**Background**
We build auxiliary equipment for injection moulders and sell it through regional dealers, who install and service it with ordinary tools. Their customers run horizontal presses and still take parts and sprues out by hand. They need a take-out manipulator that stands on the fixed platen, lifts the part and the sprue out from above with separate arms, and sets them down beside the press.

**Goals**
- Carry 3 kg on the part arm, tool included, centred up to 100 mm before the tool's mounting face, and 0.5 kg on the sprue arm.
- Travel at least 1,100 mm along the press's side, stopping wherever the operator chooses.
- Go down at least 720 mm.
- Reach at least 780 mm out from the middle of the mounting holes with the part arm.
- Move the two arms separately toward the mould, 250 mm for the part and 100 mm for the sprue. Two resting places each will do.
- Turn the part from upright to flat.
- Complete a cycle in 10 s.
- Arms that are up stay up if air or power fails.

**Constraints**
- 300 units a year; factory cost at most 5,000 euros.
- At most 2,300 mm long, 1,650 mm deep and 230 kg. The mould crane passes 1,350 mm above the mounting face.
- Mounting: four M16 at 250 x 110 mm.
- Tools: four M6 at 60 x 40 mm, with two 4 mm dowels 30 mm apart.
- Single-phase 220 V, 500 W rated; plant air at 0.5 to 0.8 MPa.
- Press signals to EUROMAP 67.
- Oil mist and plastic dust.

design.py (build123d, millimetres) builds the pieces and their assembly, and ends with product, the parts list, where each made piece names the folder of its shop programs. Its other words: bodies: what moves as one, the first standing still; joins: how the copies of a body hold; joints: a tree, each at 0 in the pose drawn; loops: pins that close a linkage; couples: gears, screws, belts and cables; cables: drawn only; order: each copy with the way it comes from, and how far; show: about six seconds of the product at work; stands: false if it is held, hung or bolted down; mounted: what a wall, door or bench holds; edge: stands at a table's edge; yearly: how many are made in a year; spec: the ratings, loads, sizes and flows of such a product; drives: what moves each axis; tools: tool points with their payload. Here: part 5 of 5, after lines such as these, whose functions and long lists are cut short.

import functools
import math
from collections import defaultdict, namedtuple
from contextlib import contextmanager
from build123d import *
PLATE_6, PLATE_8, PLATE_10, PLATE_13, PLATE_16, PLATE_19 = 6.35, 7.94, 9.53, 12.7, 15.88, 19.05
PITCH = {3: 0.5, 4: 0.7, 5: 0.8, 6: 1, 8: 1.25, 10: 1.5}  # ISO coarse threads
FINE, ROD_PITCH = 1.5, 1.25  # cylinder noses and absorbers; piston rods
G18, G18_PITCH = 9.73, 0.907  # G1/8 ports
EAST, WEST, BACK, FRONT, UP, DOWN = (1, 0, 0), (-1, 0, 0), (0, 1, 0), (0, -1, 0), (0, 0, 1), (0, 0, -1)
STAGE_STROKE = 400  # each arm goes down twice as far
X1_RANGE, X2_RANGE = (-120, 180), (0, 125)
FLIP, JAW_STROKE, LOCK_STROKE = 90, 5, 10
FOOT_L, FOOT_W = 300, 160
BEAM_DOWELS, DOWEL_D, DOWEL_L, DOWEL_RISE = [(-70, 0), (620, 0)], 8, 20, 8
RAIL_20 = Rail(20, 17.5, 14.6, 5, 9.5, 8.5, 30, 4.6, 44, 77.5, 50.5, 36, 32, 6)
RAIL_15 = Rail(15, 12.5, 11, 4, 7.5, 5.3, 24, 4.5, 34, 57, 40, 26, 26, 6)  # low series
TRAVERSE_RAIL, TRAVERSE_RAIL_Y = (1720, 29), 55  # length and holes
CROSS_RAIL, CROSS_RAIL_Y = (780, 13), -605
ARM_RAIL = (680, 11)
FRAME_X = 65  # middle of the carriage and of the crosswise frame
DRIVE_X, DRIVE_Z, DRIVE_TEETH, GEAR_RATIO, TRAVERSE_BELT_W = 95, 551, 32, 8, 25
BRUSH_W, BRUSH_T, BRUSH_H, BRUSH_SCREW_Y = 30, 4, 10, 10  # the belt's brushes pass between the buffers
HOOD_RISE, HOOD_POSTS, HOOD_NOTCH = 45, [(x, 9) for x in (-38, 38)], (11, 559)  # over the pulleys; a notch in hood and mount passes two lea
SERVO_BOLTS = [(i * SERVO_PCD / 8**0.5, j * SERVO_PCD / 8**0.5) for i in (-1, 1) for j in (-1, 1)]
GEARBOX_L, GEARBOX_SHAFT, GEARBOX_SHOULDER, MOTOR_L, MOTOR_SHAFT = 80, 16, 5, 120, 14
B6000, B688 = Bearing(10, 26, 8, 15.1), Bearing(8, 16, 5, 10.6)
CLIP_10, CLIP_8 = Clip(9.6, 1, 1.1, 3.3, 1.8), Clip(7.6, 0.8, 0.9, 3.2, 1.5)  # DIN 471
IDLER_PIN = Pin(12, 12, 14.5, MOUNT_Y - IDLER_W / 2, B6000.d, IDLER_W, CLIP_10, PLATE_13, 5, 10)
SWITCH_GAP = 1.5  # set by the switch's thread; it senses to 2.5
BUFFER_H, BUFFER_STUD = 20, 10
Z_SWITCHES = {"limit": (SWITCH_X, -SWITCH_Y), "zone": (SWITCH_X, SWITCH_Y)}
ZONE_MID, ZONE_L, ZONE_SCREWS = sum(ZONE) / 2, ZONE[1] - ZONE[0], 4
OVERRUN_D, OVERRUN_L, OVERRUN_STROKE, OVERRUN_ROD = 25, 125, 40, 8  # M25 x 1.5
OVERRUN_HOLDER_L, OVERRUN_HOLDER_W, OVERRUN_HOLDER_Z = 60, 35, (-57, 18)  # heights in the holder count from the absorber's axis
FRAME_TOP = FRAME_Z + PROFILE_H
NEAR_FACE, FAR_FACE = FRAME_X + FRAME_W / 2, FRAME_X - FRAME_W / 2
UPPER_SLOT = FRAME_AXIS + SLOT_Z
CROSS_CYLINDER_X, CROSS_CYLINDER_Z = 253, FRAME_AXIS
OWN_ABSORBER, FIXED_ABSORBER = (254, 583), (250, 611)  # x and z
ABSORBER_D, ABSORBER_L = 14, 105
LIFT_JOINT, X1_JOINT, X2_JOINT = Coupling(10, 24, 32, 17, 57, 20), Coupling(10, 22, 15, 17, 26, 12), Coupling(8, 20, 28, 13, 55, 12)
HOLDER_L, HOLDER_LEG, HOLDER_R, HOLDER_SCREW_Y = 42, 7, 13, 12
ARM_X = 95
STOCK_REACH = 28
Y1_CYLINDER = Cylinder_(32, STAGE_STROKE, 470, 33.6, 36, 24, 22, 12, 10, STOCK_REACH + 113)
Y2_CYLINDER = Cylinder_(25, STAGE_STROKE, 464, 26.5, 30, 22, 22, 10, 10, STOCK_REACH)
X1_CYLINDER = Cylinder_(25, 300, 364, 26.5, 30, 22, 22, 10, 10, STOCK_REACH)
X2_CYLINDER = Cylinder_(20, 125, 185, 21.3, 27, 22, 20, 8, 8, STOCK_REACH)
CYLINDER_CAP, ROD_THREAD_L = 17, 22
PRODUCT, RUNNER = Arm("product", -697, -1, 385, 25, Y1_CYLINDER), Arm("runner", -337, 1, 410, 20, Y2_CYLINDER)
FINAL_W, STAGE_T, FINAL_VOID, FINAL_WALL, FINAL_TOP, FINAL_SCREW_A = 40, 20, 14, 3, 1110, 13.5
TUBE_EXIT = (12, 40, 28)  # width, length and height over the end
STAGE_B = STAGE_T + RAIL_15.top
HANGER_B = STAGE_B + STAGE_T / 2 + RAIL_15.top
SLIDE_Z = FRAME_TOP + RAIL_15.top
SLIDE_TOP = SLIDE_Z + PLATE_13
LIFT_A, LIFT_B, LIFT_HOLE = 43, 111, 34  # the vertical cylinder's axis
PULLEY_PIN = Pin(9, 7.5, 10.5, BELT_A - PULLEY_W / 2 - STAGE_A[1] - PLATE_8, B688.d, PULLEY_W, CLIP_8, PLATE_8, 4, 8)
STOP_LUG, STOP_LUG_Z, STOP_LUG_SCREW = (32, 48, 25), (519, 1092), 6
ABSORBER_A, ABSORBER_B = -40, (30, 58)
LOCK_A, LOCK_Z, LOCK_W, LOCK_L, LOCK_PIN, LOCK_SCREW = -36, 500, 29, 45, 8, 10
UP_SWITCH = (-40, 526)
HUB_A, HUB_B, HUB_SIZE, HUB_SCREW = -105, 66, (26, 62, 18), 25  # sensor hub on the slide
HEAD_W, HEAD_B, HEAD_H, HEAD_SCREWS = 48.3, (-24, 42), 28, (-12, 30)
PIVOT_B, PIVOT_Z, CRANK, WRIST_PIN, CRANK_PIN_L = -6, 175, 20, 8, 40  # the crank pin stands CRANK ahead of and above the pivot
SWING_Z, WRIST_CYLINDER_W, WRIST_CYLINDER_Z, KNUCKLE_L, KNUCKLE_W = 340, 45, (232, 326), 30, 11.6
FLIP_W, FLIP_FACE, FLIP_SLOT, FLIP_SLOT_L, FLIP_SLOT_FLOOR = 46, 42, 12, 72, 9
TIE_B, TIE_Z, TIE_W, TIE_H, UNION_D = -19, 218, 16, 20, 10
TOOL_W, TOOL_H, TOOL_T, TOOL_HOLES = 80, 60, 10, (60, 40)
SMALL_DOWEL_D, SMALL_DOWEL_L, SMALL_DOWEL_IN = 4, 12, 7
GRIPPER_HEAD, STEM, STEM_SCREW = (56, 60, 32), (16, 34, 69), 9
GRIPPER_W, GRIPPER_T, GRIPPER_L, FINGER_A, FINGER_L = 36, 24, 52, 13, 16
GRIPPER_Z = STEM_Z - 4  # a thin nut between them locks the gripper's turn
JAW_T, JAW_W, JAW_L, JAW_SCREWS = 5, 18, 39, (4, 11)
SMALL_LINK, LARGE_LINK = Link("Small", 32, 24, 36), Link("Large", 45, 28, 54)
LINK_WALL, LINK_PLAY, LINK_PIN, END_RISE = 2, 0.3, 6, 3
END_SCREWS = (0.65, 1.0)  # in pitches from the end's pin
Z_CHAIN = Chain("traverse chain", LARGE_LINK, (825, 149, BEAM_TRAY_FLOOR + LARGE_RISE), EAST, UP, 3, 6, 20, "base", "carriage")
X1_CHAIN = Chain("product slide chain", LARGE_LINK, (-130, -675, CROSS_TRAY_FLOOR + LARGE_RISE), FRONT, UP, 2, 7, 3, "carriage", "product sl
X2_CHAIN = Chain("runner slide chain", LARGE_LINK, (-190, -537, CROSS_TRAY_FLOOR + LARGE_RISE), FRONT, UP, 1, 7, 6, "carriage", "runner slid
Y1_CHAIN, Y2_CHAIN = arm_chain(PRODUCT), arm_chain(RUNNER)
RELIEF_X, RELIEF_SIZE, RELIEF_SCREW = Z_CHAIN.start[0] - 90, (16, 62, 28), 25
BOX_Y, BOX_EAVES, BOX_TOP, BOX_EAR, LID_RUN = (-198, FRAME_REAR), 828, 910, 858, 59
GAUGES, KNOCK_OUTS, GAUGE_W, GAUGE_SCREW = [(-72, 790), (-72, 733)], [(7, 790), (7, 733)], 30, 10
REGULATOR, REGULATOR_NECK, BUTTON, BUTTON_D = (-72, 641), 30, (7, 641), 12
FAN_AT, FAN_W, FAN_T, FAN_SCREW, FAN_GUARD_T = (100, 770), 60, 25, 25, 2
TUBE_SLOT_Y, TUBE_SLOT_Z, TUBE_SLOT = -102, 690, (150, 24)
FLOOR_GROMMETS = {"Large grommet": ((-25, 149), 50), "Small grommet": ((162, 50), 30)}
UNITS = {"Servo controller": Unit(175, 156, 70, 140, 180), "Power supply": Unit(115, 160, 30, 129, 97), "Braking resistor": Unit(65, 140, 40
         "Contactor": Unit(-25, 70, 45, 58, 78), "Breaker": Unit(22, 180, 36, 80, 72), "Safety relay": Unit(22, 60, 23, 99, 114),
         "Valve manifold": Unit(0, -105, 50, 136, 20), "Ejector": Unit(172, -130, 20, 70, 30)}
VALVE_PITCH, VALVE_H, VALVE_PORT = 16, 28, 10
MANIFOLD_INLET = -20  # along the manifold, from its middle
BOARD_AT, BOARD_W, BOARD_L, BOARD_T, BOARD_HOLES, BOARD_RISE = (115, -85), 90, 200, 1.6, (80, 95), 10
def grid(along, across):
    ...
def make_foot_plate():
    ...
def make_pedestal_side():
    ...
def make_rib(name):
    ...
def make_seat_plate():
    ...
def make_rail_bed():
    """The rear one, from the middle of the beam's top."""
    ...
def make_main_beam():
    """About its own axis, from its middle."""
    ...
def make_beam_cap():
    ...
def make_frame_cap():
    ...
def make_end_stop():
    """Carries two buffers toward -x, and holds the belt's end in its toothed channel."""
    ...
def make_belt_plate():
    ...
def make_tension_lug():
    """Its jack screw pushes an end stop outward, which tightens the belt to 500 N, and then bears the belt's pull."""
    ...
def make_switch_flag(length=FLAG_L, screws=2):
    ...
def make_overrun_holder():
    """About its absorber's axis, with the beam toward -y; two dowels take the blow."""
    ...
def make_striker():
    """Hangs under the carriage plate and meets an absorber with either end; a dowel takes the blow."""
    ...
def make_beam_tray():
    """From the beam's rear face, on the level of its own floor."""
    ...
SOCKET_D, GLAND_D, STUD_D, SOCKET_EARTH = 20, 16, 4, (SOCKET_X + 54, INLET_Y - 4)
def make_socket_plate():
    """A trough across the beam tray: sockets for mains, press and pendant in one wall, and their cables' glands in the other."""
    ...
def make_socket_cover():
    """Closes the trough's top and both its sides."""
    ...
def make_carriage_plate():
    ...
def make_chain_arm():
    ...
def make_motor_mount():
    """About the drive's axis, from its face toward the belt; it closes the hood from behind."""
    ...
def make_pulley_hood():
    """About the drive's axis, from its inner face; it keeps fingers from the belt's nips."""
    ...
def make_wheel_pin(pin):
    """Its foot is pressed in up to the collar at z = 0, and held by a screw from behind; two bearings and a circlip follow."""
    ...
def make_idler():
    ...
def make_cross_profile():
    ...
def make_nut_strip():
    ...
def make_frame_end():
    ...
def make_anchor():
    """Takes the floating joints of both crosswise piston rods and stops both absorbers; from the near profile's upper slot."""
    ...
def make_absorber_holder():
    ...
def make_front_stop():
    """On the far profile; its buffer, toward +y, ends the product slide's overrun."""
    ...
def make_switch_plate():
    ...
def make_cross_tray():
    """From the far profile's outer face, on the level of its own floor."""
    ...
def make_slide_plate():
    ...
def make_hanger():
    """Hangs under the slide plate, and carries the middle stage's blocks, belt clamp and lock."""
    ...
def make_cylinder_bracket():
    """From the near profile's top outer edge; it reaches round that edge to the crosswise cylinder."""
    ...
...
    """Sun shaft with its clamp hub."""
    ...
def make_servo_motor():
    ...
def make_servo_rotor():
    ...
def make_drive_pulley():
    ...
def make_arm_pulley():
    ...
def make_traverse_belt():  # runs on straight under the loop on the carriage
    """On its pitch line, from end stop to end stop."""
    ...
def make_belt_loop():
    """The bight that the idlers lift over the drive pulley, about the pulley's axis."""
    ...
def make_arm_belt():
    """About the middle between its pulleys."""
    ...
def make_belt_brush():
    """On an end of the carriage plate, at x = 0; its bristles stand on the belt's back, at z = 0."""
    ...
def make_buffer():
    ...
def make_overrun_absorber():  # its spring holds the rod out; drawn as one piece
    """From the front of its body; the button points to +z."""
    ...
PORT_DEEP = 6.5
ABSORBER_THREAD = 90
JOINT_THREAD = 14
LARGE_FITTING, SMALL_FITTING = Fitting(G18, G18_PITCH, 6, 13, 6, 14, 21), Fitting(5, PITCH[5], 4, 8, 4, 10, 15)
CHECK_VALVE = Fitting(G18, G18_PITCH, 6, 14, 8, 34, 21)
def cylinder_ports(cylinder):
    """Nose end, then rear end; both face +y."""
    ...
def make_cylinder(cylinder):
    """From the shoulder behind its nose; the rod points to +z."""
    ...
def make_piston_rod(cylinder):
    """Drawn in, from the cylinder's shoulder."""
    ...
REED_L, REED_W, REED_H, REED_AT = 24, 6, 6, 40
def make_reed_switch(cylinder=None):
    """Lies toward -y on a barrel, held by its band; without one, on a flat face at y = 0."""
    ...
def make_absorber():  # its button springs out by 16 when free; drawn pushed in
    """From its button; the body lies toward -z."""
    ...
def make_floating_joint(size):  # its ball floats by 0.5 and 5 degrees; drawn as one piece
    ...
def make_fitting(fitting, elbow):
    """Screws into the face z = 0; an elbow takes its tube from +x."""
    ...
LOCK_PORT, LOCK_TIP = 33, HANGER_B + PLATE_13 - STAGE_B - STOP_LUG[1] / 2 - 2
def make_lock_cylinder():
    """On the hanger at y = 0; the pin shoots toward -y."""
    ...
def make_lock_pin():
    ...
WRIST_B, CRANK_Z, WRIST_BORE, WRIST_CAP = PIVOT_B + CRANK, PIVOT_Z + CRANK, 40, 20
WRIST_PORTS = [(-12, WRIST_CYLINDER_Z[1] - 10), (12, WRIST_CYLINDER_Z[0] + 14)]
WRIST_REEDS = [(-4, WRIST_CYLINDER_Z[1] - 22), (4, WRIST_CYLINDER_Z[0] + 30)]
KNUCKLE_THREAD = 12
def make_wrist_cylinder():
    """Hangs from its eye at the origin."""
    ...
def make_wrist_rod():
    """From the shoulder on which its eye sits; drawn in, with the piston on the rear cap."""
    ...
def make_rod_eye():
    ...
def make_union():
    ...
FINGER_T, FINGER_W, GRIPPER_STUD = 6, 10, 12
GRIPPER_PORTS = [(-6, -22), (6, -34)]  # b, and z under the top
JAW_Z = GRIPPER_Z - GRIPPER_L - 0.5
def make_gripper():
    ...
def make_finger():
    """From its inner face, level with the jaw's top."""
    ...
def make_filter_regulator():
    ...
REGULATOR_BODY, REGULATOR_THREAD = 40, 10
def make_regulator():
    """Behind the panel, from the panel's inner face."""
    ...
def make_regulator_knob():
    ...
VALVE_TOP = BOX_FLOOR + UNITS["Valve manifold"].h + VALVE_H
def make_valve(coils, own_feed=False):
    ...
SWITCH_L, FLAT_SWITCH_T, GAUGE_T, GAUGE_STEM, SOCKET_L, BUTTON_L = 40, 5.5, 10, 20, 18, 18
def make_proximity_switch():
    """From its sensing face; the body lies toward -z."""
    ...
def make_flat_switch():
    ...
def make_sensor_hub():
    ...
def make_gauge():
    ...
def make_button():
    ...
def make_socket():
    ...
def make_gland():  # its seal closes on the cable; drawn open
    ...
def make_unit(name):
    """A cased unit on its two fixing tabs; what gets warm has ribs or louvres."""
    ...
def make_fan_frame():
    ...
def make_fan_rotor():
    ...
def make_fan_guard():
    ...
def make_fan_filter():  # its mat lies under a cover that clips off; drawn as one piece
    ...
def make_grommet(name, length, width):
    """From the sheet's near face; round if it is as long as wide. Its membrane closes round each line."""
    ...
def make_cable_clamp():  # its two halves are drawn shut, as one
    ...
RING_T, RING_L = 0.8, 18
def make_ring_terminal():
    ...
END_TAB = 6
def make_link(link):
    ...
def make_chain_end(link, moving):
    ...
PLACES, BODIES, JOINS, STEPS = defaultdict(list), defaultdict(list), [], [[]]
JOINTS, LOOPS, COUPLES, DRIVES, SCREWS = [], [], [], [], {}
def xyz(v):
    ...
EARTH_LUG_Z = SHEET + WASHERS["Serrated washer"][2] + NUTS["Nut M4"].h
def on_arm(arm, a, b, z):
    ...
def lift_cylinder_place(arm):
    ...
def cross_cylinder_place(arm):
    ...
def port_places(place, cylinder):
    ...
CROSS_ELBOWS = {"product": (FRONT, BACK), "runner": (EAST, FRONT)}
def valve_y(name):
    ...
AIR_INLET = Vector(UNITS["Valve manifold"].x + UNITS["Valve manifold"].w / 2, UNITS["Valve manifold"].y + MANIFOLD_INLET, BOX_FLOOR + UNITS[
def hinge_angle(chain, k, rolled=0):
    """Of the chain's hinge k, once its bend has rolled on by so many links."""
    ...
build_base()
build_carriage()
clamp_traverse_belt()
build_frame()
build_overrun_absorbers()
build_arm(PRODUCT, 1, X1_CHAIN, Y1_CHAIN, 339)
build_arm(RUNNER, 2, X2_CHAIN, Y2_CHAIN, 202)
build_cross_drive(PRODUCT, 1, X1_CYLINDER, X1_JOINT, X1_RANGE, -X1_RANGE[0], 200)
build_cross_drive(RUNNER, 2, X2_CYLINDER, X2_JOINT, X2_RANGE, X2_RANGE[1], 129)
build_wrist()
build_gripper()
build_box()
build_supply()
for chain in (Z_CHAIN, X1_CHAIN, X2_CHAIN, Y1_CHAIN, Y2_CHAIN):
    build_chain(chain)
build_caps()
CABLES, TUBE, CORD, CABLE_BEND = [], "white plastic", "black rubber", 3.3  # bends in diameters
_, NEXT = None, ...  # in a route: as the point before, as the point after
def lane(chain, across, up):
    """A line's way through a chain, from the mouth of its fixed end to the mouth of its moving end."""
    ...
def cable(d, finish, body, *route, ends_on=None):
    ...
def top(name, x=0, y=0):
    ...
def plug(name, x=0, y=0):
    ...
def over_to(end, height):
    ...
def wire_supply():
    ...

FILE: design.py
def wire_box():
    manifold, inner = UNITS["Valve manifold"], NEAR_FACE - GAUGE_STEM
    for d, start, end, height in ((7, top("Breaker", -9, -28), top("Contactor", 0, 18), 700), (7, top("Contactor", 0, -18), top("Servo controller", -10, -50), 805),
                                  (7, top("Breaker", 9, -28), top("Power supply", 5, -20), 720), (5, top("Power supply", 5, -52), plug("supply"), 705),
                                  (5, top("Power supply", 5, -38), top("Servo controller", -10, -30), 795), (6, top("Servo controller", -10, 10), top("Braking resistor", 5, 30), 795),
                                  (8, top("Servo controller", 20, -55), plug("controller"), 800), (6, top("Safety relay", 0, -35), plug("stop"), 742),
                                  (4, plug("contactor"), top("Contactor", 14, -24), 720)):
        cable(d, CORD, "carriage", start, *over_to(end, height))
    cable(3, "green plastic", "carriage", top("Breaker", -12, 20), (_, _, 680), (EARTH_STUD[0], EARTH_STUD[1] - RING_L - 16, _), (_, _, FRAME_TOP + EARTH_LUG_Z + 2.6), (_, EARTH_STUD[1] - RING_L, _))
    cable(3, CORD, "carriage", plug("fan"), (_, _, 697), (FAN_AT[0], BOX_Y[1] - FAN_T / 2, _), (_, _, FAN_AT[1] - FAN_W / 2))
    cable(6, CORD, "carriage", plug("valves"), (_, _, 655), (manifold.x + 60, -62, _), (_, _, AIR_INLET.Z), (AIR_INLET.X, _, _))
    cable(3, CORD, "carriage", (NEAR_FACE - BUTTON_L, *BUTTON), (inner - 12, _, _), (_, _, 662), (*plug("reset")[:2], _), plug("reset"))
    for name, (y, z) in zip(("pressure", "vacuum"), GAUGES):
        cable(3, CORD, "carriage", (inner + 8, y - 6.5, z), (_, y - 22, _), (*plug(name)[:2], _), plug(name))
    check_valve = tuple(AIR_INLET + Vector(CHECK_VALVE.rise, 0, 5))
    cable(8, TUBE, "carriage", (inner - 4, REGULATOR[0] - REGULATOR_BODY / 2, REGULATOR[1]), (_, AIR_INLET.Y - 3, _), *over_to(check_valve, 722))
    tap = lambda y: (inner - 16, REGULATOR[0] + y, REGULATOR[1] + REGULATOR_BODY / 2)
    cable(4, TUBE, "carriage", tap(12), (_, _, 750), (_, *GAUGES[0]), (inner, _, _))
    cable(4, TUBE, "carriage", tap(0), (_, _, 677), (manifold.x, valve_y("locks") + 36, _), (_, valve_y("locks"), _), (_, _, VALVE_TOP - 10))
    cable(4, TUBE, "carriage", top("Ejector", 0, 25), (_, _, GAUGES[1][1]), (_, GAUGES[1][0], _), (inner, _, _))
    cable(6, TUBE, "carriage", (VALVE_PORT, valve_y("vacuum"), VALVE_TOP - 10), *over_to(top("Ejector", 0, 8), 668))


def wire_arm(arm, number, slide_chain, arm_chain, cross_cylinder):
    at, slide, is_product = functools.partial(on_arm, arm), f"{arm.name} slide", arm is PRODUCT
    ab = lambda a, b, z=_: (a if a in (_, NEXT) else ARM_X + a, b if b in (_, NEXT) else arm.y + arm.side * b, z)
    port = lambda valve, s: (s * VALVE_PORT, valve_y(valve), VALVE_TOP - 10)
    gate, lanes = -45 if is_product else 45, iter([(across, up) for across in (-16, -8, 0, 8, 16) for up in (-1, 1)])

    def to_slide(start, slot_y=None):
        """Out of the box, along the tray, through the slide's chain and down to the slide."""
        across, row = next(lanes)
        way = lane(slide_chain, across, 4 * row)
        jog = [(FAR_FACE + 45, slot_y, _)] if slot_y else []
        return ("carriage", start, (_, _, TUBE_SLOT_Z + 4 * row), *jog, (NEXT, _, _), (NEXT, _, NEXT), way, (_, way[-1][1][1] + 24, _), (_, _, 656 + 4 * row), ab(-215, gate + across / 2))

    def across_slide(a, b):
        return (ab(a if is_product else -165, _), ab(a, b))

    def to_tool(across, up, row):
        """Up the arm's chain, down inside the final stage and out of its slot."""
        outside = (HEAD_B[0] if is_product else -GRIPPER_HEAD[1] / 2) - 8 + 3 * row
        leave = arm.end + TUBE_EXIT[2] + 12 - 2 * row
        return (lane(arm_chain, -arm.side * 3.5 * row, up), (_, _, FINAL_TOP + 21), ab(across, _, FINAL_TOP + 3), (_, _, leave), ab(_, outside, leave + outside - 3.5 * row))

    into_chain = ((NEXT, _, _), (NEXT, NEXT, _))
    if is_product:
        b = WRIST_B - WRIST_CYLINDER_W / 2
        for (x, z), s, row in zip(WRIST_PORTS, (-1, 1), (1, -1)):
            cable(4, TUBE, *to_slide(port("wrist", s)), *into_chain, *to_tool(-2.7 * s, 2 + 4 * s, row), (_, _, z + 44), at(-x, b - SMALL_FITTING.rise, z + 22), (_, _, z + 5), ends_on="wrist cylinder")
        cable(6, TUBE, *to_slide(top("Ejector", 0, -25), -169), *into_chain, *to_tool(-2.7, 6, 1), (_, _, 300), at(0, TIE_B, 265), (_, _, TIE_Z + TIE_H / 2))
        (x, z), (x2, z2) = WRIST_REEDS
        tool_switch, reed_body = ((_, _, 352), at(-x, b - REED_H / 2, z + 24), (_, _, z + REED_L / 2)), "wrist cylinder"
        cable(2, CORD, reed_body, at(-x, b - REED_H / 2, z - REED_L / 2), (_, _, z - 16), at(-x2, b - REED_H / 2, z2 + 16), (_, _, z2 + REED_L / 2))
    else:
        for (b, z), s in zip(GRIPPER_PORTS, (-1, 1)):
            cable(4, TUBE, *to_slide(port("gripper", s)), *into_chain, *to_tool(2.7 * s, 2 - 4 * s, 1), (_, _, 370), at(GRIPPER_W / 2 + SMALL_FITTING.rise, b, GRIPPER_Z + 12), (_, _, GRIPPER_Z + z + 5))
        tool_switch, reed_body = (ab(0, _, GRIPPER_Z - GRIPPER_L / 2), ab(_, -GRIPPER_T / 2 - REED_H)), None
    hub = lambda a, b: at(HUB_A + 7 * a, HUB_B + 10 * b, SLIDE_TOP + HUB_SIZE[2] - 5.5)
    cable(4, CORD, slide, hub(1, -1), (_, _, 662), (NEXT, NEXT, _), *to_tool(2.7, -2, -1), *tool_switch, ends_on=reed_body)

    low, high = port_places(lift_cylinder_place(arm), arm.cylinder)
    drop = [(_, _, low.Z)] if low.Z < SLIDE_Z else [ab(-20, _, low.Z)]
    cable(6, TUBE, *to_slide(port(f"Y{number}", -1)), *across_slide(-80, LIFT_B), *drop, low + Vector(WEST) * 6)
    cable(6, TUBE, *to_slide(port(f"Y{number}", 1)), *across_slide(-72, LIFT_B + 8), ab(-12, _), ab(_, LIFT_B, high.Z), high + Vector(WEST) * 6)
    for port_at, way, s in zip(port_places(cross_cylinder_place(arm), cross_cylinder), CROSS_ELBOWS[arm.name], (-1, 1)):
        elbow, way = port_at + Vector(DOWN) * LARGE_FITTING.rise, Vector(way)
        down = [(_, elbow.Y, elbow.Z)] if way.X else [(_, _, elbow.Z + (0 if is_product else 22)), elbow + way * 50]
        cable(6, TUBE, *to_slide(port(f"X{number}", s)), *across_slide(-84 - 4 * s, 80 + 4 * s), (CROSS_CYLINDER_X + 42, _, _), *down, elbow + way * 8)
    lock = at(LOCK_A - LOCK_W / 2 - SMALL_FITTING.rise, HANGER_B + PLATE_13 + LOCK_PORT, LOCK_Z + 5)
    cable(4, TUBE, *to_slide(port("locks", arm.side)), ab(-64 if is_product else -165, _), (lock.X, lock.Y, _), lock)
    cable(5, CORD, *to_slide(plug(f"{arm.name} hub"), -38 + 3 * arm.side), ab(-90 if is_product else -165, _), (hub(-1, 1).X, hub(-1, 1).Y, _), hub(-1, 1))
    switch = at(UP_SWITCH[0], STAGE_B + STOP_LUG[1] / 2 + SWITCH_GAP + SWITCH_L, UP_SWITCH[1])
    cable(3, CORD, slide, hub(1, 1), (_, _, 670), ab(UP_SWITCH[0], 127), (_, _, switch.Z), switch)
    reed = (cross_cylinder_place(arm) * Location((0, -cross_cylinder.tube / 2 - REED_H / 2, -REED_AT - REED_L / 2))).position
    cable(3, CORD, slide, hub(-1, -1), (_, _, 674), ab(-60, 80), (CROSS_CYLINDER_X + 32, _, _), (_, reed.Y + arm.side * 24, reed.Z), (reed.X, _, _), reed)


wire_supply()
wire_box()
wire_arm(PRODUCT, 1, X1_CHAIN, Y1_CHAIN, X1_CYLINDER)
wire_arm(RUNNER, 2, X2_CHAIN, Y2_CHAIN, X2_CYLINDER)


def placed(piece, shape):
    return [place * shape for place in PLACES[piece]]


if __name__ == "__main__":
    assembly = Compound(children=[
        *placed("Foot plate", make_foot_plate()),  # Foot plate
        *placed("Post rib", make_rib("Post rib")),  # Post rib
        *placed("Bracket rib", make_rib("Bracket rib")),  # Bracket rib
        *placed("Pedestal side", make_pedestal_side()),  # Pedestal side
        *placed("Seat plate", make_seat_plate()),  # Seat plate
        *placed("Dowel 8x20", make_dowel(DOWEL_D, DOWEL_L)),  # Dowel 8x20
        *placed("Main beam", make_main_beam()),  # Main beam
        *placed("Rail bed", make_rail_bed()),  # Rail bed
        *placed("Cap screw M10x25", make_screw("Cap", 10, 25)),  # Cap screw M10x25
        *placed("Traverse rail", make_rail(RAIL_20, TRAVERSE_RAIL)),  # Traverse rail
        *placed("Cap screw M5x16", make_screw("Cap", 5, 16)),  # Cap screw M5x16
        *placed("Traverse block", make_block(RAIL_20)),  # Traverse block
        *placed("Switch flag", make_switch_flag()),  # Switch flag
        *placed("Zone strip", make_switch_flag(ZONE_L, ZONE_SCREWS)),  # Zone strip
        *placed("Countersunk screw M4x35", make_screw("Countersunk", 4, 35)),  # Countersunk screw M4x35
        *placed("Tension lug", make_tension_lug()),  # Tension lug
        *placed("Countersunk screw M6x25", make_screw("Countersunk", 6, 25)),  # Countersunk screw M6x25
        *placed("End stop", make_end_stop()),  # End stop
        *placed("Cap screw M8x35", make_screw("Cap", 8, 35)),  # Cap screw M8x35
        *placed("Buffer", make_buffer()),  # Buffer
        *placed("Overrun holder", make_overrun_holder()),  # Overrun holder
        *placed("Overrun absorber", make_overrun_absorber()),  # Overrun absorber
        *placed("Overrun nut", make_nut(NUTS["Overrun nut"])),  # Overrun nut
        *placed("Cap screw M6x30", make_screw("Cap", 6, 30)),  # Cap screw M6x30
        *placed("Thin nut M6", make_nut(NUTS["Thin nut M6"])),  # Thin nut M6
        *placed("Traverse belt", make_traverse_belt()),  # Traverse belt
        *placed("Belt plate", make_belt_plate()),  # Belt plate
        *placed("Belt brush", make_belt_brush()),  # Belt brush
        *placed("Carriage plate", make_carriage_plate()),  # Carriage plate
        *placed("Striker", make_striker()),  # Striker
        *placed("Motor mount", make_motor_mount()),  # Motor mount
        *placed("Gearbox case", make_gearbox_case()),  # Gearbox case
        *placed("Gearbox output", make_gearbox_output()),  # Gearbox output
        *placed("Gearbox input", make_gearbox_input()),  # Gearbox input
        *placed("Button screw M5x25", make_screw("Button", 5, 25)),  # Button screw M5x25
        *placed("Key", make_key()),  # Key
        *placed("Drive pulley", make_drive_pulley()),  # Drive pulley
        *placed("Pulley washer", make_ring(*WASHERS["Pulley washer"])),  # Pulley washer
        *placed("Cap screw M5x12", make_screw("Cap", 5, 12)),  # Cap screw M5x12
        *placed("Servo motor", make_servo_motor()),  # Servo motor
        *placed("Servo rotor", make_servo_rotor()),  # Servo rotor

        *placed("Idler pin", make_wheel_pin(IDLER_PIN)),  # Idler pin
        *placed("Large washer M5", make_ring(*WASHERS["Large washer M5"])),  # Large washer M5
        *placed("Cap screw M5x10", make_screw("Cap", 5, 10)),  # Cap screw M5x10
        *placed("Idler", make_idler()),  # Idler
        *placed("Bearing 6000 outer ring", make_outer_ring(B6000)),  # Bearing 6000 outer ring
        *placed("Bearing 6000 inner ring", make_inner_ring(B6000)),  # Bearing 6000 inner ring
        *placed("Circlip 10", make_circlip(CLIP_10)),  # Circlip 10
        *placed("Belt loop", make_belt_loop()),  # Belt loop
        *placed("Cap screw M6x25", make_screw("Cap", 6, 25)),  # Cap screw M6x25
        *placed("Hood post", make_standoff(4, 7, HOOD_RISE)),  # Hood post
        *placed("Pulley hood", make_pulley_hood()),  # Pulley hood
        *placed("Button screw M4x8", make_screw("Button", 4, 8)),  # Button screw M4x8
        *placed("Proximity switch", make_proximity_switch()),  # Proximity switch
        *placed("Switch nut", make_nut(NUTS["Switch nut"])),  # Switch nut
        *placed("Chain arm", make_chain_arm()),  # Chain arm
        *placed("Large moving chain end", make_chain_end(LARGE_LINK, True)),  # Large moving chain end
        *placed("Cross profile", make_cross_profile()),  # Cross profile
        *placed("Slot nut M5", make_slot_nut(5)),  # Slot nut M5
        *placed("Slot nut M4", make_slot_nut(4)),  # Slot nut M4
        *placed("Slot nut M8", make_slot_nut(8)),  # Slot nut M8
        *placed("Slot nut M6", make_slot_nut(6)),  # Slot nut M6
        *placed("Nut strip", make_nut_strip()),  # Nut strip
        *placed("Cross rail", make_rail(RAIL_15, CROSS_RAIL)),  # Cross rail
        *placed("Cap screw M4x16", make_screw("Cap", 4, 16)),  # Cap screw M4x16
        *placed("Guide block", make_block(RAIL_15)),  # Guide block
        *placed("Washer M8", make_ring(*WASHERS["Washer M8"])),  # Washer M8
        *placed("Cap screw M8x25", make_screw("Cap", 8, 25)),  # Cap screw M8x25
        *placed("Frame end", make_frame_end()),  # Frame end
        *placed("Countersunk screw M8x30", make_screw("Countersunk", 8, 30)),  # Countersunk screw M8x30
        *placed("Front stop", make_front_stop()),  # Front stop
        *placed("Anchor", make_anchor()),  # Anchor
        *placed("Absorber holder", make_absorber_holder()),  # Absorber holder
        *placed("Button screw M5x16", make_screw("Button", 5, 16)),  # Button screw M5x16
        *placed("Switch plate", make_switch_plate()),  # Switch plate
        *placed("Button screw M5x12", make_screw("Button", 5, 12)),  # Button screw M5x12
        *placed("Flat switch", make_flat_switch()),  # Flat switch
        *placed("Button screw M3x8", make_screw("Button", 3, 8)),  # Button screw M3x8
        *placed("Cross tray", make_cross_tray()),  # Cross tray
        *placed("Middle stage", make_middle_stage()),  # Middle stage
        *placed("Arm rail", make_rail(RAIL_15, ARM_RAIL)),  # Arm rail
        *placed("Pulley plate", make_pulley_plate()),  # Pulley plate
        *placed("Pulley pin", make_wheel_pin(PULLEY_PIN)),  # Pulley pin
        *placed("Large washer M4", make_ring(*WASHERS["Large washer M4"])),  # Large washer M4
        *placed("Cap screw M4x8", make_screw("Cap", 4, 8)),  # Cap screw M4x8
        *placed("Button screw M4x16", make_screw("Button", 4, 16)),  # Button screw M4x16
        *placed("Arm pulley", make_arm_pulley()),  # Arm pulley
        *placed("Bearing 688 outer ring", make_outer_ring(B688)),  # Bearing 688 outer ring
        *placed("Bearing 688 inner ring", make_inner_ring(B688)),  # Bearing 688 inner ring
        *placed("Circlip 8", make_circlip(CLIP_8)),  # Circlip 8
        *placed("Product final stage", make_final_stage(PRODUCT)),  # Product final stage
        *placed("Final clamp", make_final_clamp()),  # Final clamp
        *placed("Cap screw M4x25", make_screw("Cap", 4, 25)),  # Cap screw M4x25
        *placed("Cap screw M4x30", make_screw("Cap", 4, 30)),  # Cap screw M4x30
        *placed("Chain guard", make_chain_guard()),  # Chain guard
        *placed("Guard strap", make_guard_strap()),  # Guard strap
        *placed("Cover screw M4x16", make_screw("Cover", 4, 16)),  # Cover screw M4x16
        *placed("Small moving chain end", make_chain_end(SMALL_LINK, True)),  # Small moving chain end
        *placed("Button screw M4x14", make_screw("Button", 4, 14)),  # Button screw M4x14
        *placed("Arm belt", make_arm_belt()),  # Arm belt
        *placed("Back plate", make_back_plate()),  # Back plate
        *placed("Cap screw M4x12", make_screw("Cap", 4, 12)),  # Cap screw M4x12
        *placed("Hanger", make_hanger()),  # Hanger
        *placed("Clamp block", make_clamp_block()),  # Clamp block
        *placed("Cap screw M4x20", make_screw("Cap", 4, 20)),  # Cap screw M4x20
        *placed("Cap screw M4x18", make_screw("Cap", 4, 18)),  # Cap screw M4x18
        *placed("Toothed plate", make_toothed_plate()),  # Toothed plate
        *placed("Cap screw M4x55", make_screw("Cap", 4, 55)),  # Cap screw M4x55
        *placed("Lower stage end", make_stage_end(True)),  # Lower stage end
        *placed("Floating joint", make_floating_joint(LIFT_JOINT)),  # Floating joint
        *placed("Rod nut", make_nut(NUTS["Rod nut"])),  # Rod nut
        *placed("Upper stage end", make_stage_end(False)),  # Upper stage end
        *placed("Cap screw M5x20", make_screw("Cap", 5, 20)),  # Cap screw M5x20
        *placed("Cap screw M4x22", make_screw("Cap", 4, 22)),  # Cap screw M4x22
        *placed("Stop lug", make_stop_lug()),  # Stop lug
        *placed("Cap screw M5x40", make_screw("Cap", 5, 40)),  # Cap screw M5x40
        *placed("Arm cover", make_arm_cover()),  # Arm cover
        *placed("Slide plate", make_slide_plate()),  # Slide plate
        *placed("Shock absorber", make_absorber()),  # Shock absorber
        *placed("Absorber nut", make_nut(NUTS["Absorber nut"])),  # Absorber nut
        *placed("Lock cylinder", make_lock_cylinder()),  # Lock cylinder
        *placed("Lock pin", make_lock_pin()),  # Lock pin
        *placed("Small elbow", make_fitting(SMALL_FITTING, True)),  # Small elbow
        *placed("Upper seat", make_upper_seat()),  # Upper seat
        *placed("Y1 cylinder", make_cylinder(Y1_CYLINDER)),  # Y1 cylinder
        *placed("Y1 piston rod", make_piston_rod(Y1_CYLINDER)),  # Y1 piston rod
        *placed("Large nose nut", make_nut(NUTS["Large nose nut"])),  # Large nose nut
        *placed("Straight fitting", make_fitting(LARGE_FITTING, False)),  # Straight fitting
        *placed("Chain post", make_chain_post()),  # Chain post
        *placed("Chain cheeks", make_chain_cheeks()),  # Chain cheeks
        *placed("Cap screw M5x22", make_screw("Cap", 5, 22)),  # Cap screw M5x22
        *placed("Sensor hub", make_sensor_hub()),  # Sensor hub
        *placed("Product chain hanger", make_product_hanger()),  # Product chain hanger
        *placed("Button screw M4x10", make_screw("Button", 4, 10)),  # Button screw M4x10
        *placed("Runner final stage", make_final_stage(RUNNER)),  # Runner final stage
        *placed("Lower seat", make_lower_seat()),  # Lower seat
        *placed("Cap screw M6x20", make_screw("Cap", 6, 20)),  # Cap screw M6x20
        *placed("Y2 cylinder", make_cylinder(Y2_CYLINDER)),  # Y2 cylinder
        *placed("Y2 piston rod", make_piston_rod(Y2_CYLINDER)),  # Y2 piston rod
        *placed("Runner chain hanger", make_runner_hanger()),  # Runner chain hanger
        *placed("Cylinder bracket", make_cylinder_bracket()),  # Cylinder bracket
        *placed("X1 floating joint", make_floating_joint(X1_JOINT)),  # X1 floating joint
        *placed("X2 floating joint", make_floating_joint(X2_JOINT)),  # X2 floating joint
        *placed("Cap screw M5x18", make_screw("Cap", 5, 18)),  # Cap screw M5x18
        *placed("Nose nut", make_nut(NUTS["Nose nut"])),  # Nose nut
        *placed("X1 cylinder", make_cylinder(X1_CYLINDER)),  # X1 cylinder
        *placed("X1 piston rod", make_piston_rod(X1_CYLINDER)),  # X1 piston rod
        *placed("X1 reed switch", make_reed_switch(X1_CYLINDER)),  # X1 reed switch
        *placed("Elbow", make_fitting(LARGE_FITTING, True)),  # Elbow
        *placed("X2 cylinder", make_cylinder(X2_CYLINDER)),  # X2 cylinder
        *placed("X2 piston rod", make_piston_rod(X2_CYLINDER)),  # X2 piston rod
        *placed("X2 reed switch", make_reed_switch(X2_CYLINDER)),  # X2 reed switch
        *placed("Thin nut M8", make_nut(NUTS["Thin nut M8"])),  # Thin nut M8
        *placed("Wrist head", make_wrist_head()),  # Wrist head
        *placed("Dowel 4x12", make_dowel(SMALL_DOWEL_D, SMALL_DOWEL_L)),  # Dowel 4x12
        *placed("Diamond pin", make_diamond_pin()),  # Diamond pin
        *placed("Wrist side", make_wrist_side()),  # Wrist side
        *placed("Wrist tie", make_wrist_tie()),  # Wrist tie
        *placed("Vacuum union", make_union()),  # Vacuum union
        *placed("Cap screw M5x30", make_screw("Cap", 5, 30)),  # Cap screw M5x30
        *placed("Flip block", make_flip_block()),  # Flip block
        *placed("Bush", make_bush()),  # Bush
        *placed("Wrist cylinder", make_wrist_cylinder()),  # Wrist cylinder
        *placed("Wrist piston rod", make_wrist_rod()),  # Wrist piston rod
        *placed("Wrist reed switch", make_reed_switch()),  # Wrist reed switch
        *placed("Rod eye", make_rod_eye()),  # Rod eye
        *placed("Dowel 8x40", make_dowel(WRIST_PIN, CRANK_PIN_L)),  # Dowel 8x40
        *placed("Wrist pin", make_wrist_pin()),  # Wrist pin
        *placed("Tool plate", make_tool_plate()),  # Tool plate
        *placed("Gripper head", make_gripper_head()),  # Gripper head
        *placed("Gripper stem", make_gripper_stem()),  # Gripper stem
        *placed("Gripper", make_gripper()),  # Gripper
        *placed("Gripper finger", make_finger()),  # Gripper finger
        *placed("Gripper switch", make_reed_switch()),  # Gripper switch
        *placed("Jaw", make_jaw()),  # Jaw
        *placed("Cap screw M3x10", make_screw("Cap", 3, 10)),  # Cap screw M3x10
        *placed("Box floor", make_box_floor()),  # Box floor
        *placed("Clinch nut M4", make_clinch_nut(4)),  # Clinch nut M4
        *placed("Clinch nut M3", make_clinch_nut(3)),  # Clinch nut M3
        *placed("Large grommet", make_grommet("Large grommet", *2 * [FLOOR_GROMMETS["Large grommet"][1]])),  # Large grommet
        *placed("Small grommet", make_grommet("Small grommet", *2 * [FLOOR_GROMMETS["Small grommet"][1]])),  # Small grommet
        *placed("Servo controller", make_unit("Servo controller")),  # Servo controller
        *placed("Button screw M4x6", make_screw("Button", 4, 6)),  # Button screw M4x6
        *placed("Power supply", make_unit("Power supply")),  # Power supply
        *placed("Braking resistor", make_unit("Braking resistor")),  # Braking resistor
        *placed("Contactor", make_unit("Contactor")),  # Contactor
        *placed("Breaker", make_unit("Breaker")),  # Breaker
        *placed("Safety relay", make_unit("Safety relay")),  # Safety relay
        *placed("Valve manifold", make_unit("Valve manifold")),  # Valve manifold
        *placed("Double valve", make_valve(2)),  # Double valve
        *placed("Single valve", make_valve(1)),  # Single valve
        *placed("Vacuum valve", make_valve(2)),  # Vacuum valve
        *placed("Lock valve", make_valve(1, own_feed=True)),  # Lock valve
        *placed("Check valve", make_fitting(CHECK_VALVE, True)),  # Check valve
        *placed("Ejector", make_unit("Ejector")),  # Ejector
        *placed("Earth terminal", make_ring_terminal()),  # Earth terminal
        *placed("Earth stud", make_earth_stud()),  # Earth stud
        *placed("Nut M4", make_nut(NUTS["Nut M4"])),  # Nut M4
        *placed("Standoff", make_standoff(3, 5.5, BOARD_RISE)),  # Standoff
        *placed("IO board", make_io_board()),  # IO board
        *placed("Button screw M3x6", make_screw("Button", 3, 6)),  # Button screw M3x6
        *placed("Box shell", make_box_shell()),  # Box shell
        *placed("Fan frame", make_fan_frame()),  # Fan frame
        *placed("Fan rotor", make_fan_rotor()),  # Fan rotor
        *placed("Fan guard", make_fan_guard()),  # Fan guard
        *placed("Fan filter", make_fan_filter()),  # Fan filter
        *placed("Cover screw M4x40", make_screw("Cover", 4, 40)),  # Cover screw M4x40
        *placed("Lock nut M4", make_nut(NUTS["Lock nut M4"])),  # Lock nut M4
        *placed("Slot grommet", make_grommet("Slot grommet", *TUBE_SLOT)),  # Slot grommet
        *placed("Box panel", make_box_panel()),  # Box panel
        *placed("Pressure switch", make_gauge()),  # Pressure switch
        *placed("Vacuum switch", make_gauge()),  # Vacuum switch
        *placed("Regulator", make_regulator()),  # Regulator
        *placed("Regulator knob", make_regulator_knob()),  # Regulator knob
        *placed("Regulator nut", make_nut(NUTS["Regulator nut"])),  # Regulator nut
        *placed("Reset button", make_button()),  # Reset button
        *placed("Button nut", make_nut(NUTS["Button nut"])),  # Button nut
        *placed("Serrated washer", make_ring(*WASHERS["Serrated washer"])),  # Serrated washer
        *placed("Serrated washer M5", make_ring(*WASHERS["Serrated washer M5"])),  # Serrated washer M5
        *placed("Cover screw M4x8", make_screw("Cover", 4, 8)),  # Cover screw M4x8
        *placed("Box lid", make_box_lid()),  # Box lid
        *placed("Beam tray", make_beam_tray()),  # Beam tray
        *placed("Socket plate", make_socket_plate()),  # Socket plate
        *placed("Mains socket", make_socket()),  # Mains socket
        *placed("Press socket", make_socket()),  # Press socket
        *placed("Pendant socket", make_socket()),  # Pendant socket
        *placed("Socket nut", make_nut(NUTS["Socket nut"])),  # Socket nut
        *placed("Cable gland", make_gland()),  # Cable gland
        *placed("Gland nut", make_nut(NUTS["Gland nut"])),  # Gland nut
        *placed("Socket cover", make_socket_cover()),  # Socket cover
        *placed("Cable clamp", make_cable_clamp()),  # Cable clamp
        *placed("Filter regulator", make_filter_regulator()),  # Filter regulator
        *placed("Large fixed chain end", make_chain_end(LARGE_LINK, False)),  # Large fixed chain end
        *placed("Large chain link", make_link(LARGE_LINK)),  # Large chain link
        *placed("Small fixed chain end", make_chain_end(SMALL_LINK, False)),  # Small fixed chain end
        *placed("Button screw M4x18", make_screw("Button", 4, 18)),  # Button screw M4x18
        *placed("Small chain link", make_link(SMALL_LINK)),  # Small chain link
        *placed("Beam cap", make_beam_cap()),  # Beam cap
        *placed("Cover screw M4x12", make_screw("Cover", 4, 12)),  # Cover screw M4x12
        *placed("Frame cap", make_frame_cap()),  # Frame cap
    ])


# ================================================================ what each piece is
STEEL, SHEET_STEEL, ALLOY, EXTRUSION, C45 = "mild steel S235", "steel DC01", "aluminium 6061-T6", "aluminium 6063-T6", "steel C45"
WHITE, BLACK = "white paint", "black paint"
MADE = {
    (STEEL, WHITE): ["Foot plate", "Pedestal side", "Post rib", "Bracket rib", "Seat plate", "Main beam", "Rail bed", "Guard strap"],
    (STEEL, "blackened steel"): ["Carriage plate", "Striker", "Belt plate", "Tension lug", "Switch flag", "Zone strip", "Back plate", "Hanger"],
    (STEEL, "zinc steel"): ["Nut strip", "Chain arm", "Stop lug", "Switch plate"],
    (SHEET_STEEL, WHITE): ["Beam tray", "Socket plate", "Socket cover", "Cross tray", "Arm cover", "Chain guard", "Chain cheeks", "Pulley hood", "Box floor", "Box panel", "Box shell", "Box lid"],
    (SHEET_STEEL, "zinc steel"): ["Product chain hanger", "Runner chain hanger"],
    (ALLOY, "aluminium"): ["End stop", "Overrun holder", "Motor mount", "Idler", "Frame end", "Anchor", "Absorber holder", "Front stop", "Cylinder bracket",
                           "Lower seat", "Pulley plate", "Final clamp", "Toothed plate", "Clamp block", "Wrist head", "Wrist side", "Wrist tie", "Flip block", "Gripper head", "Gripper stem", "Chain post"],
    (ALLOY, "black anodised aluminium"): ["Lower stage end", "Upper stage end", "Tool plate", "Slide plate", "Upper seat"],
    (EXTRUSION, "aluminium"): ["Cross profile", "Middle stage", "Product final stage", "Runner final stage"],
    (C45, "bright steel"): ["Wrist pin", "Jaw"],
    ("alloy steel 42CrMo4", "bright steel"): ["Idler pin", "Pulley pin"],
    ("ABS", "white plastic"): ["Beam cap", "Frame cap"],
    ("FR4", "green plastic"): ["IO board"],
}
PIECES = {name: {"folder": name.lower().replace(" ", "_"), "material": material, "finish": finish} for (material, finish), names in MADE.items() for name in names}


def thread(male, d, start, way, length, pitch=None):
    return {"male": male, "d": d, "pitch": pitch or PITCH[d], "from": xyz(start), "to": xyz(Vector(start) + Vector(way) * length)}


def bought(name, sold_as, material, finish, grams, *threads, **more):
    PIECES[name] = {"bought": sold_as, "material": material, "finish": finish, "grams": round(grams, 2), **({"threads": list(threads)} if threads else {}), **more}


O = (0, 0, 0)
for name, threads in {  # fine threads that carry a lock nut
    "Slide plate": [thread(False, ABSORBER_D, (ABSORBER_A, b, PLATE_13 / 2), DOWN, PLATE_13, FINE) for b in ABSORBER_B],
    "Cylinder bracket": [thread(False, ABSORBER_D, (OWN_ABSORBER[0] - NEAR_FACE, -PLATE_10 / 2, OWN_ABSORBER[1] - FRAME_TOP), BACK, PLATE_10, FINE)],
    "Absorber holder": [thread(False, ABSORBER_D, (FIXED_ABSORBER[0] - NEAR_FACE, -HOLDER_L / 2, FIXED_ABSORBER[1] - UPPER_SLOT), BACK, HOLDER_L, FINE)],
    "Overrun holder": [thread(False, OVERRUN_D, (-OVERRUN_HOLDER_L / 2, 0, 0), EAST, OVERRUN_HOLDER_L, FINE)],
    "Carriage plate": [thread(False, 8, (x - FRAME_X, y, 0), UP, PLATE_13, 1) for x, y in Z_SWITCHES.values()],
    "Hanger": [thread(False, 8, (UP_SWITCH[0], -PLATE_13 / 2, UP_SWITCH[1] - SLIDE_Z), BACK, PLATE_13, 1)],
}.items():
    PIECES[name]["threads"] = threads
PLATED = ("Cap screw M4x25", "Cap screw M4x30")  # on the final stages' bright faces
for name, (kind, d, length) in SCREWS.items():
    PIECES[name] = {"bought": f"{SCREW_STANDARDS[kind]} M{d}x{length}", "finish": "zinc steel" if kind == "Cover" or name in PLATED else "blackened steel"}
for name, sold_as in {"Nut M4": "ISO4032 M4", "Earth stud": f"STUD M{STUD_D}x{STUD_L}", "Dowel 4x12": "ISO2338 4x12",
                      "Lock nut M4": "ISO10511 M4", "Clinch nut M3": "CLINCH M3", "Clinch nut M4": "CLINCH M4", "Thin nut M6": "ISO4035 M6", "Thin nut M8": "ISO4035 M8", "Rod nut": "ISO4035 M10x1.25", "Absorber nut": "ISO4035 M14x1.5", "Washer M8": "ISO7089 M8",
                      "Dowel 8x20": "ISO2338 8x20", "Dowel 8x40": "ISO2338 8x40", **{f"Bearing {n} {ring} ring": f"BEARING {n}" for n in (6000, 688) for ring in ("inner", "outer")}}.items():
    PIECES[name] = {"bought": sold_as}
for name in ("Nose nut", "Large nose nut", "Switch nut", "Button nut", "Socket nut", "Gland nut", "Regulator nut"):
    n = NUTS[name]
    bought(name, f"thin panel nut M{n.d}x{n.pitch}, hexagon {n.flats}, {n.h} thick", "brass", "nickel", (0.866 * n.flats**2 - 0.785 * n.d**2) * n.h * 0.0085, thread(False, n.d, O, UP, n.h, n.pitch))
for d in (4, 5, 6, 8):
    bought(f"Slot nut M{d}", f"T-slot nut for profile, slot 8, M{d}, steel, with a spring ball that keeps it in its place", "mild steel", "zinc steel", 14, thread(False, d, (0, 0, SLOT_NUT_RIB), DOWN, SLOT_NUT_RIB + SLOT_NUT_T))
for d, clip, grams in ((8, CLIP_8, 0.24), (10, CLIP_10, 0.42)):
    bought(f"Circlip {d}", f"shaft circlip DIN 471 {d} x {clip.t}, groove {clip.groove} x {clip.slot}", "spring steel", "blackened steel", grams, flexible=True)
for name, kind in (("Pulley washer", "penny washer"), *((f"Large washer M{d}", "heavy washer DIN 7349") for d in (4, 5)),
                   *((name, "serrated lock washer DIN 6798 A") for name in ("Serrated washer", "Serrated washer M5"))):
    bore, outside, t = WASHERS[name]
    bought(name, f"{kind} {bore} x {outside} x {t}", "mild steel", "zinc steel", 0.0062 * (outside**2 - bore**2) * t)
bought("Hood post", "steel spacer bolt M4, 45 high, stud 8", "mild steel", "zinc steel", 15, thread(True, 4, O, DOWN, 8), thread(False, 4, (0, 0, HOOD_RISE), DOWN, 8))
bought("Cable clamp", "split strain-relief clamp for four lines, with M4 brass inserts", "PA6", "black plastic", 28, *(thread(False, 4, (0, s * RELIEF_SCREW, 0), UP, 8) for s in (-1, 1)))
PIECES["Cable gland"] = {"bought": f"GLAND M{GLAND_D}", "finish": "black plastic"}
bought("Fan guard", "finger guard for a 60 mm fan", "ABS", "black plastic", 4)
bought("Fan filter", "filter for a 60 mm fan, polyester mat under a clip-on cover", "ABS", "black plastic", 15)
bought("Belt brush", f"strip brush {BRUSH_W} wide, nylon bristles in an aluminium holder with two holes 4.5", "aluminium and PA6", "aluminium", 4)
bought("Bush", "flanged composite bush 8 x 10 x 9.5, flange 15", "mild steel strip with sintered bronze and PTFE lining", "tin-plated steel", 2.75)
bought("Diamond pin", f"diamond locating pin {SMALL_DOWEL_D} x {SMALL_DOWEL_L}, hardened and ground, shank m6 x {SMALL_DOWEL_IN}, head g6", "bearing steel", "bright steel", 1)
bought("Key", "parallel key DIN6885 A 5 x 5 x 25, steel C45", C45, "bright steel", 4.7)
bought("Standoff", "brass spacer bolt M3, 10 high, stud 6", "brass", "brass", 2.2, thread(True, 3, O, DOWN, 6), thread(False, 3, (0, 0, BOARD_RISE), DOWN, 6))
bought("Buffer", "rubber bump stop 20 x 20, stud M6 x 10", "rubber on a steel plate", "black rubber", 15, thread(True, 6, O, DOWN, BUFFER_STUD))
bought("Overrun absorber", f"hydraulic shock absorber M{OVERRUN_D} x {FINE}, stroke {OVERRUN_STROKE}, 200 J, self-compensating", "steel", "blackened steel", 450, thread(True, OVERRUN_D, O, DOWN, OVERRUN_L, FINE))
bought("Overrun nut", f"thin hexagon nut M{OVERRUN_D}x{FINE}, 32 across, 6 thick", "mild steel", "blackened steel", 18, thread(False, OVERRUN_D, O, UP, NUTS["Overrun nut"].h, FINE))

for rail, sold_as, block, grams, rails in ((RAIL_20, "profile rail and carriage 20, standard, 17.8 kN", "Traverse block", 300, {"Traverse rail": 2.21 * TRAVERSE_RAIL[0]}),
                                          (RAIL_15, "profile rail and carriage 15, low, 7.8 kN", "Guide block", 150, {"Cross rail": 1.25 * CROSS_RAIL[0], "Arm rail": 1.25 * ARM_RAIL[0]})):
    bought(block, sold_as, "bearing steel", "bright steel", grams, *(thread(False, rail.screw, (x, y, rail.top), DOWN, rail.tap_deep + 1) for x, y in grid(rail.along, rail.across)))
    for name, grams in rails.items():
        bought(name, sold_as, "bearing steel", "bright steel", grams)
SERVO = "AC servo motor 400 W 220 V, 1.27 N m, 3000 rpm, 5000 at most, medium inertia 0.65 kg cm2, flange 60, with 17-bit encoder"
GEARBOX = f"planetary gearbox 60, {GEAR_RATIO}:1, output bearings for 1500 N radial, keyed shaft 16, clamp hub 14"
bought("Servo motor", SERVO, "aluminium and electrical steel", BLACK, 950)
bought("Servo rotor", SERVO, "steel", "bright steel", 400)
bought("Gearbox case", GEARBOX, "steel and aluminium", "aluminium", 850, *(thread(False, 5, (x, y, z), way, deep) for x, y in SERVO_BOLTS for z, way, deep in ((0, DOWN, 15), (-GEARBOX_L, UP, 12))))
bought("Gearbox output", GEARBOX, "steel", "bright steel", 330, thread(False, 5, (0, 0, GEARBOX_SHAFT_END), DOWN, 12.5))
bought("Gearbox input", GEARBOX, "steel", "bright steel", 140)
bought("Drive pulley", "timing pulley AT5, 32 teeth, 25 mm belt, bore 16, keyway", "aluminium 6061", "aluminium", 165)
bought("Arm pulley", "timing idler pulley AT5, 20 teeth, 16 mm belt, bored for two 688 bearings", "aluminium 6061", "aluminium", 31)
for name, grams in (("Traverse belt", 150), ("Belt loop", 20)):
    bought(name, "timing belt AT5, 25 wide, open, 1990 long, polyurethane with steel cords", "rubber", "black rubber", grams, flexible=True)
bought("Arm belt", "timing belt AT5, 16 wide, endless, 1350 long, polyurethane with steel cords", "rubber", "black rubber", 72, flexible=True)

for axis, c in (("Y1", Y1_CYLINDER), ("Y2", Y2_CYLINDER), ("X1", X1_CYLINDER), ("X2", X2_CYLINDER)):
    sold_as = f"round air cylinder {c.bore} x {c.stroke}, magnetic piston" + (", with reed switch" if axis[0] == "X" else "") + (f", rod extended by {c.reach - STOCK_REACH}" if c.reach > STOCK_REACH else "")
    bought(f"{axis} cylinder", sold_as, "stainless steel 304 and aluminium", "aluminium", c.bore * (5 + c.stroke / 42), thread(True, c.nose, O, UP, c.nose_l, FINE),
           *(thread(False, G18, p, FRONT, PORT_DEEP, G18_PITCH) for p in cylinder_ports(c)))
    bought(f"{axis} piston rod", sold_as, "stainless steel", "chrome", 0.0062 * c.rod**2 * (c.length + c.reach) + c.bore, thread(True, c.thread, (0, 0, c.reach), UP, ROD_THREAD_L, ROD_PITCH))
    if axis[0] == "X":
        bought(f"{axis} reed switch", sold_as, "PA6", "black plastic", 6)
WRIST_RAM = f"air cylinder {WRIST_BORE} x {2 * CRANK}, {WRIST_CYLINDER_W} across its flats, rear eye, with two reed switches"
GRIPPER = "parallel finger air cylinder 16, stroke 10, stud M8, with switch"
LOCK = f"locking-pin air cylinder 16 x {LOCK_STROKE}, spring-extended, 50 N out and 60 N in, plain rod 8 extended to stand {LOCK_TIP:.0f} out when drawn in"
bought("Wrist cylinder", WRIST_RAM, "aluminium", "aluminium", 400, *(thread(False, 5, (x, -WRIST_CYLINDER_W / 2, z - SWING_Z), BACK, 4.5) for x, z in WRIST_PORTS))
bought("Wrist piston rod", WRIST_RAM, "stainless steel", "chrome", 135, thread(True, 8, O, DOWN, KNUCKLE_THREAD - 2))
bought("Wrist reed switch", WRIST_RAM, "PA6", "black plastic", 3)
bought("Rod eye", "rod eye M8, bore 8, with bronze liner", "steel", "zinc steel", 42, thread(False, 8, (0, 0, KNUCKLE_L), DOWN, KNUCKLE_THREAD))
bought("Gripper", GRIPPER, "aluminium", "aluminium", 115, thread(True, 8, O, UP, GRIPPER_STUD), *(thread(False, 5, (GRIPPER_W / 2, b, z), WEST, 4.5) for b, z in GRIPPER_PORTS))
bought("Gripper finger", GRIPPER, "stainless steel 420", "bright steel", 12)
bought("Gripper switch", GRIPPER, "PA6", "black plastic", 3)
bought("Lock cylinder", LOCK, "aluminium", "aluminium", 85, thread(False, 5, (-LOCK_W / 2, LOCK_PORT, 0), EAST, 4.5))
bought("Lock pin", LOCK, "stainless steel", "chrome", 25)
for name, kind, c, grams in (("Floating joint", "floating joint", LIFT_JOINT, 150), ("X1 floating joint", "short floating joint", X1_JOINT, 60), ("X2 floating joint", "floating joint", X2_JOINT, 90)):
    bought(name, f"{kind} M{c.d} x {ROD_PITCH}", "steel", "zinc steel", grams, thread(True, c.d, O, DOWN, c.stud, ROD_PITCH), thread(False, c.d, (0, 0, c.length), DOWN, JOINT_THREAD, ROD_PITCH))
bought("Shock absorber", "hydraulic shock absorber M14 x 1.5, stroke 16, 20 J", "steel", "blackened steel", 85, thread(True, ABSORBER_D, (0, 0, -ABSORBER_L), UP, ABSORBER_THREAD, FINE))
for name, sold_as, f, finish, grams in (("Elbow", "push-in elbow G1/8 with throttle, 6 mm tube", LARGE_FITTING, "black plastic", 14), ("Small elbow", "push-in elbow M5 with throttle, 4 mm tube", SMALL_FITTING, "black plastic", 5),
                                        ("Straight fitting", "push-in fitting G1/8 with throttle, 6 mm tube", LARGE_FITTING, "nickel", 12),
                                        ("Check valve", "push-in elbow G1/8 with check valve, 8 mm tube", CHECK_VALVE, "nickel", 24)):
    bought(name, sold_as, "brass and PBT", finish, grams, thread(True, f.thread, O, DOWN, f.thread_l, f.pitch))
bought("Vacuum union", "push-in bulkhead union M10 x 1, 6 mm tube", "brass", "nickel", 18, thread(True, UNION_D, O, DOWN, TIE_H + 6, 1))
bought("Filter regulator", "air filter-regulator G1/4, 0.8 MPa, with lockable exhausting shut-off valve and bracket", "aluminium and PC", "light grey plastic", 320)
bought("Regulator", "air regulator G1/8, panel mount, 0.8 MPa", "aluminium", "aluminium", 150, thread(True, REGULATOR_NECK, O, UP, REGULATOR_THREAD, FINE))
bought("Regulator knob", "air regulator G1/8, panel mount, 0.8 MPa", "POM", "orange plastic", 10)
ISLAND = "valve island 24 V 1 W, with silencers and hand overrides: five 5/3 solenoid valves with closed centre, one 5/2 with two coils, one 5/2 with spring, one 3/2 with its own feed"
bought("Valve manifold", ISLAND, "aluminium", "aluminium", 380, thread(False, G18, (UNITS["Valve manifold"].w / 2, MANIFOLD_INLET, UNITS["Valve manifold"].h / 2), WEST, PORT_DEEP, G18_PITCH))
for name, grams in (("Double valve", 120), ("Vacuum valve", 110), ("Single valve", 80), ("Lock valve", 80)):
    bought(name, ISLAND, "aluminium", "light grey plastic", grams)
bought("Ejector", "vacuum ejector, nozzle 1.3, with filter", "aluminium", "aluminium", 120)

bought("Servo controller", "robot controller with servo drive and dynamic brake, 220 V, 400 W, 2.8 A, 8.4 A peak", "aluminium and PC-ABS", "dark grey plastic", 1600)
bought("Power supply", "enclosed power supply 24 V 108 W, 4.5 A, 129 x 97 x 30, with brackets", "aluminium", "aluminium", 360)
bought("Braking resistor", "braking resistor 68 ohm 120 W, aluminium case, with thermal cut-out", "aluminium", "aluminium", 260)
bought("Contactor", "contactor 3 poles 9 A, coil 24 V DC, with mirror contact", "PA6", "light grey plastic", 340)
bought("Safety relay", "safety relay 24 V DC 2 W, two channels, monitored reset, contacts 6 A", "PA6", "yellow plastic", 190)
bought("Breaker", "circuit breaker 2 poles C10, 230 V", "PA6", "white plastic", 220)
for name, finish, grams in (("Fan frame", "black plastic", 38), ("Fan rotor", "dark grey plastic", 26)):
    bought(name, "axial fan 60 x 60 x 25, 24 V 2 W, 38 m3/h", "PBT-GF30", finish, grams)
for name, sold_as, finish in (("Pressure switch", "digital pressure switch 24 V, 1 MPa", "black plastic"), ("Vacuum switch", "digital vacuum switch 24 V, -100 kPa", "light grey plastic")):
    bought(name, sold_as, "PBT", finish, 40, *(thread(False, 3, (s * GAUGE_SCREW, s * GAUGE_SCREW, 0), UP, 8) for s in (-1, 1)))

bought("Reset button", "round push button M12 x 1, momentary, black, 24 V 2 A", "aluminium", "black plastic", 8, thread(True, BUTTON_D, O, DOWN, 12, 1))
for name, rating in (("Mains", "3 pins, 250 V 15 A"), ("Press", "24 pins, 2 A"), ("Pendant", "12 pins, 5 A")):
    bought(f"{name} socket", f"keyed circular panel connector 20, {rating}, with an insulating boot", "zinc", "nickel", 25, thread(True, SOCKET_D, O, DOWN, 10, 1))
bought("Proximity switch", "inductive proximity switch M8 x 1, 24 V, range 2.5", "brass", "nickel", 14, thread(True, 8, (0, 0, -0.6), DOWN, SWITCH_L - 4.6, 1))
bought("Flat switch", "flat inductive proximity switch, 24 V, range 5 on all metals (factor 1)", "PBT", "black plastic", 8)
bought("Sensor hub", "sensor distribution box, 4 x M8, 24 V", "PBT", "dark grey plastic", 45)
bought("Earth terminal", "ring cable lug 4.3 for 2.5 mm2, crimped", "copper, tinned", "tin", 1)
for name, hole, grams in (("Large grommet", "a 50 mm hole", 8), ("Small grommet", "a 30 mm hole", 4), ("Slot grommet", "a 150 x 24 slot", 18)):
    bought(name, f"rubber membrane grommet for {hole}, 2 mm panel", "rubber", "black rubber", grams, flexible=True)
for link, grams in ((SMALL_LINK, 10), (LARGE_LINK, 20)):
    inside = f"{link.h - 2 * LINK_WALL} x {round(link.w - 4 * LINK_WALL - 2 * LINK_PLAY)}"
    bought(f"{link.name} chain link", f"cable chain link {inside}, pitch {link.pitch}", "PA6-GF30", "black plastic", grams)
    for end, s in (("fixed", -1), ("moving", 1)):
        bought(f"{link.name} {end} chain end", f"cable chain {end} end bracket {inside}, with M4 brass inserts", "PA6-GF30", "black plastic", 1.5 * grams,
               *(thread(False, 4, (s * k * link.pitch, 0, -link.h / 2 - END_RISE), UP, END_TAB) for k in END_SCREWS))

# ================================================================ one cycle: into the mould, grip, out, along the beam, put down, and home
ROLLS = {"Z": (Z_CHAIN, 1), "X1": (X1_CHAIN, 1), "X2": (X2_CHAIN, 1), "Y1": (Y1_CHAIN, -2), "Y2": (Y2_CHAIN, -2)}  # the chain's end moves so far for 1 mm of its axis
SHOW, POSE = [], defaultdict(float)


def glide(seconds, **goal):
    """Moves the axes steadily, from one whole link to the next, and rolls their chains with them."""
    start, shares = dict(POSE), {0, 1}
    rolled = lambda axis, value: ROLLS[axis][1] * value / (2 * ROLLS[axis][0].link.pitch)
    for a, b in [(rolled(axis, POSE[axis]), rolled(axis, goal[axis])) for axis in goal if axis in ROLLS]:
        shares |= {(k - a) / (b - a) for k in range(math.floor(min(a, b)) + 1, math.ceil(max(a, b)))}
    shares = sorted(shares)
    for last, share in zip(shares, shares[1:]):
        move = {axis: start.get(axis, 0) + (value - start.get(axis, 0)) * share for axis, value in goal.items()}
        for axis in [axis for axis in goal if axis in ROLLS]:
            chain = ROLLS[axis][0]
            for k in range(chain.before + chain.bend + chain.after - 1):
                move[f"{chain.name} {k + 1}"] = hinge_angle(chain, k, rolled(axis, move[axis])) - hinge_angle(chain, k)
        move = {name: round(value, 2) for name, value in move.items() if abs(value - POSE[name]) > 0.01}
        POSE.update(move)
        SHOW.append({"move": move, "seconds": round(seconds * (share - last), 3), "steady": len(shares) > 2})


JAWS = ("near jaw", "far jaw")
glide(0.3, X1=X1_RANGE[0])
glide(0.7, Y1=STAGE_STROKE, Y2=STAGE_STROKE)
glide(0.75, X1=X1_RANGE[1], X2=X2_RANGE[1])
glide(0.1, **dict.fromkeys(JAWS, JAW_STROKE - 1))
glide(0.75, X1=X1_RANGE[0], X2=X2_RANGE[0])
glide(0.7, Y1=0, Y2=0)
glide(0.75, Z=630)
glide(0.1, **dict.fromkeys(JAWS, 0))
glide(0.7, Z=1170, C=FLIP)
glide(0.7, Y1=STAGE_STROKE)
glide(0.7, Y1=0)
glide(1.1, Z=0, C=0)

product = {
    "name": "Traverse take-out robot with a product arm and a runner arm",
    "yearly": 300,
    "pieces": PIECES,
    "bodies": dict(BODIES),
    "joins": JOINS,
    "joints": JOINTS,
    "loops": LOOPS,
    "couples": COUPLES,
    "drives": DRIVES,
    "tools": [{"on": "Tool plate-1", "at": xyz(on_arm(PRODUCT, 0, PIVOT_B + FLIP_FACE + TOOL_T, PIVOT_Z)), "payload_kg": 3},
              {"on": "Jaw-1", "at": xyz(on_arm(RUNNER, 0, 0, JAW_Z - JAW_L + 10)), "payload_kg": 0.5}],
    "cables": CABLES,
    "order": STEPS[0],
    "show": SHOW,
    "stands": False,
    "mounted": ["Foot plate-1"],
    "edge": [0, -1, FOOT_W / 2],
    "spec": {"grams": 198000, "volts": 220, "watts": 500},
}
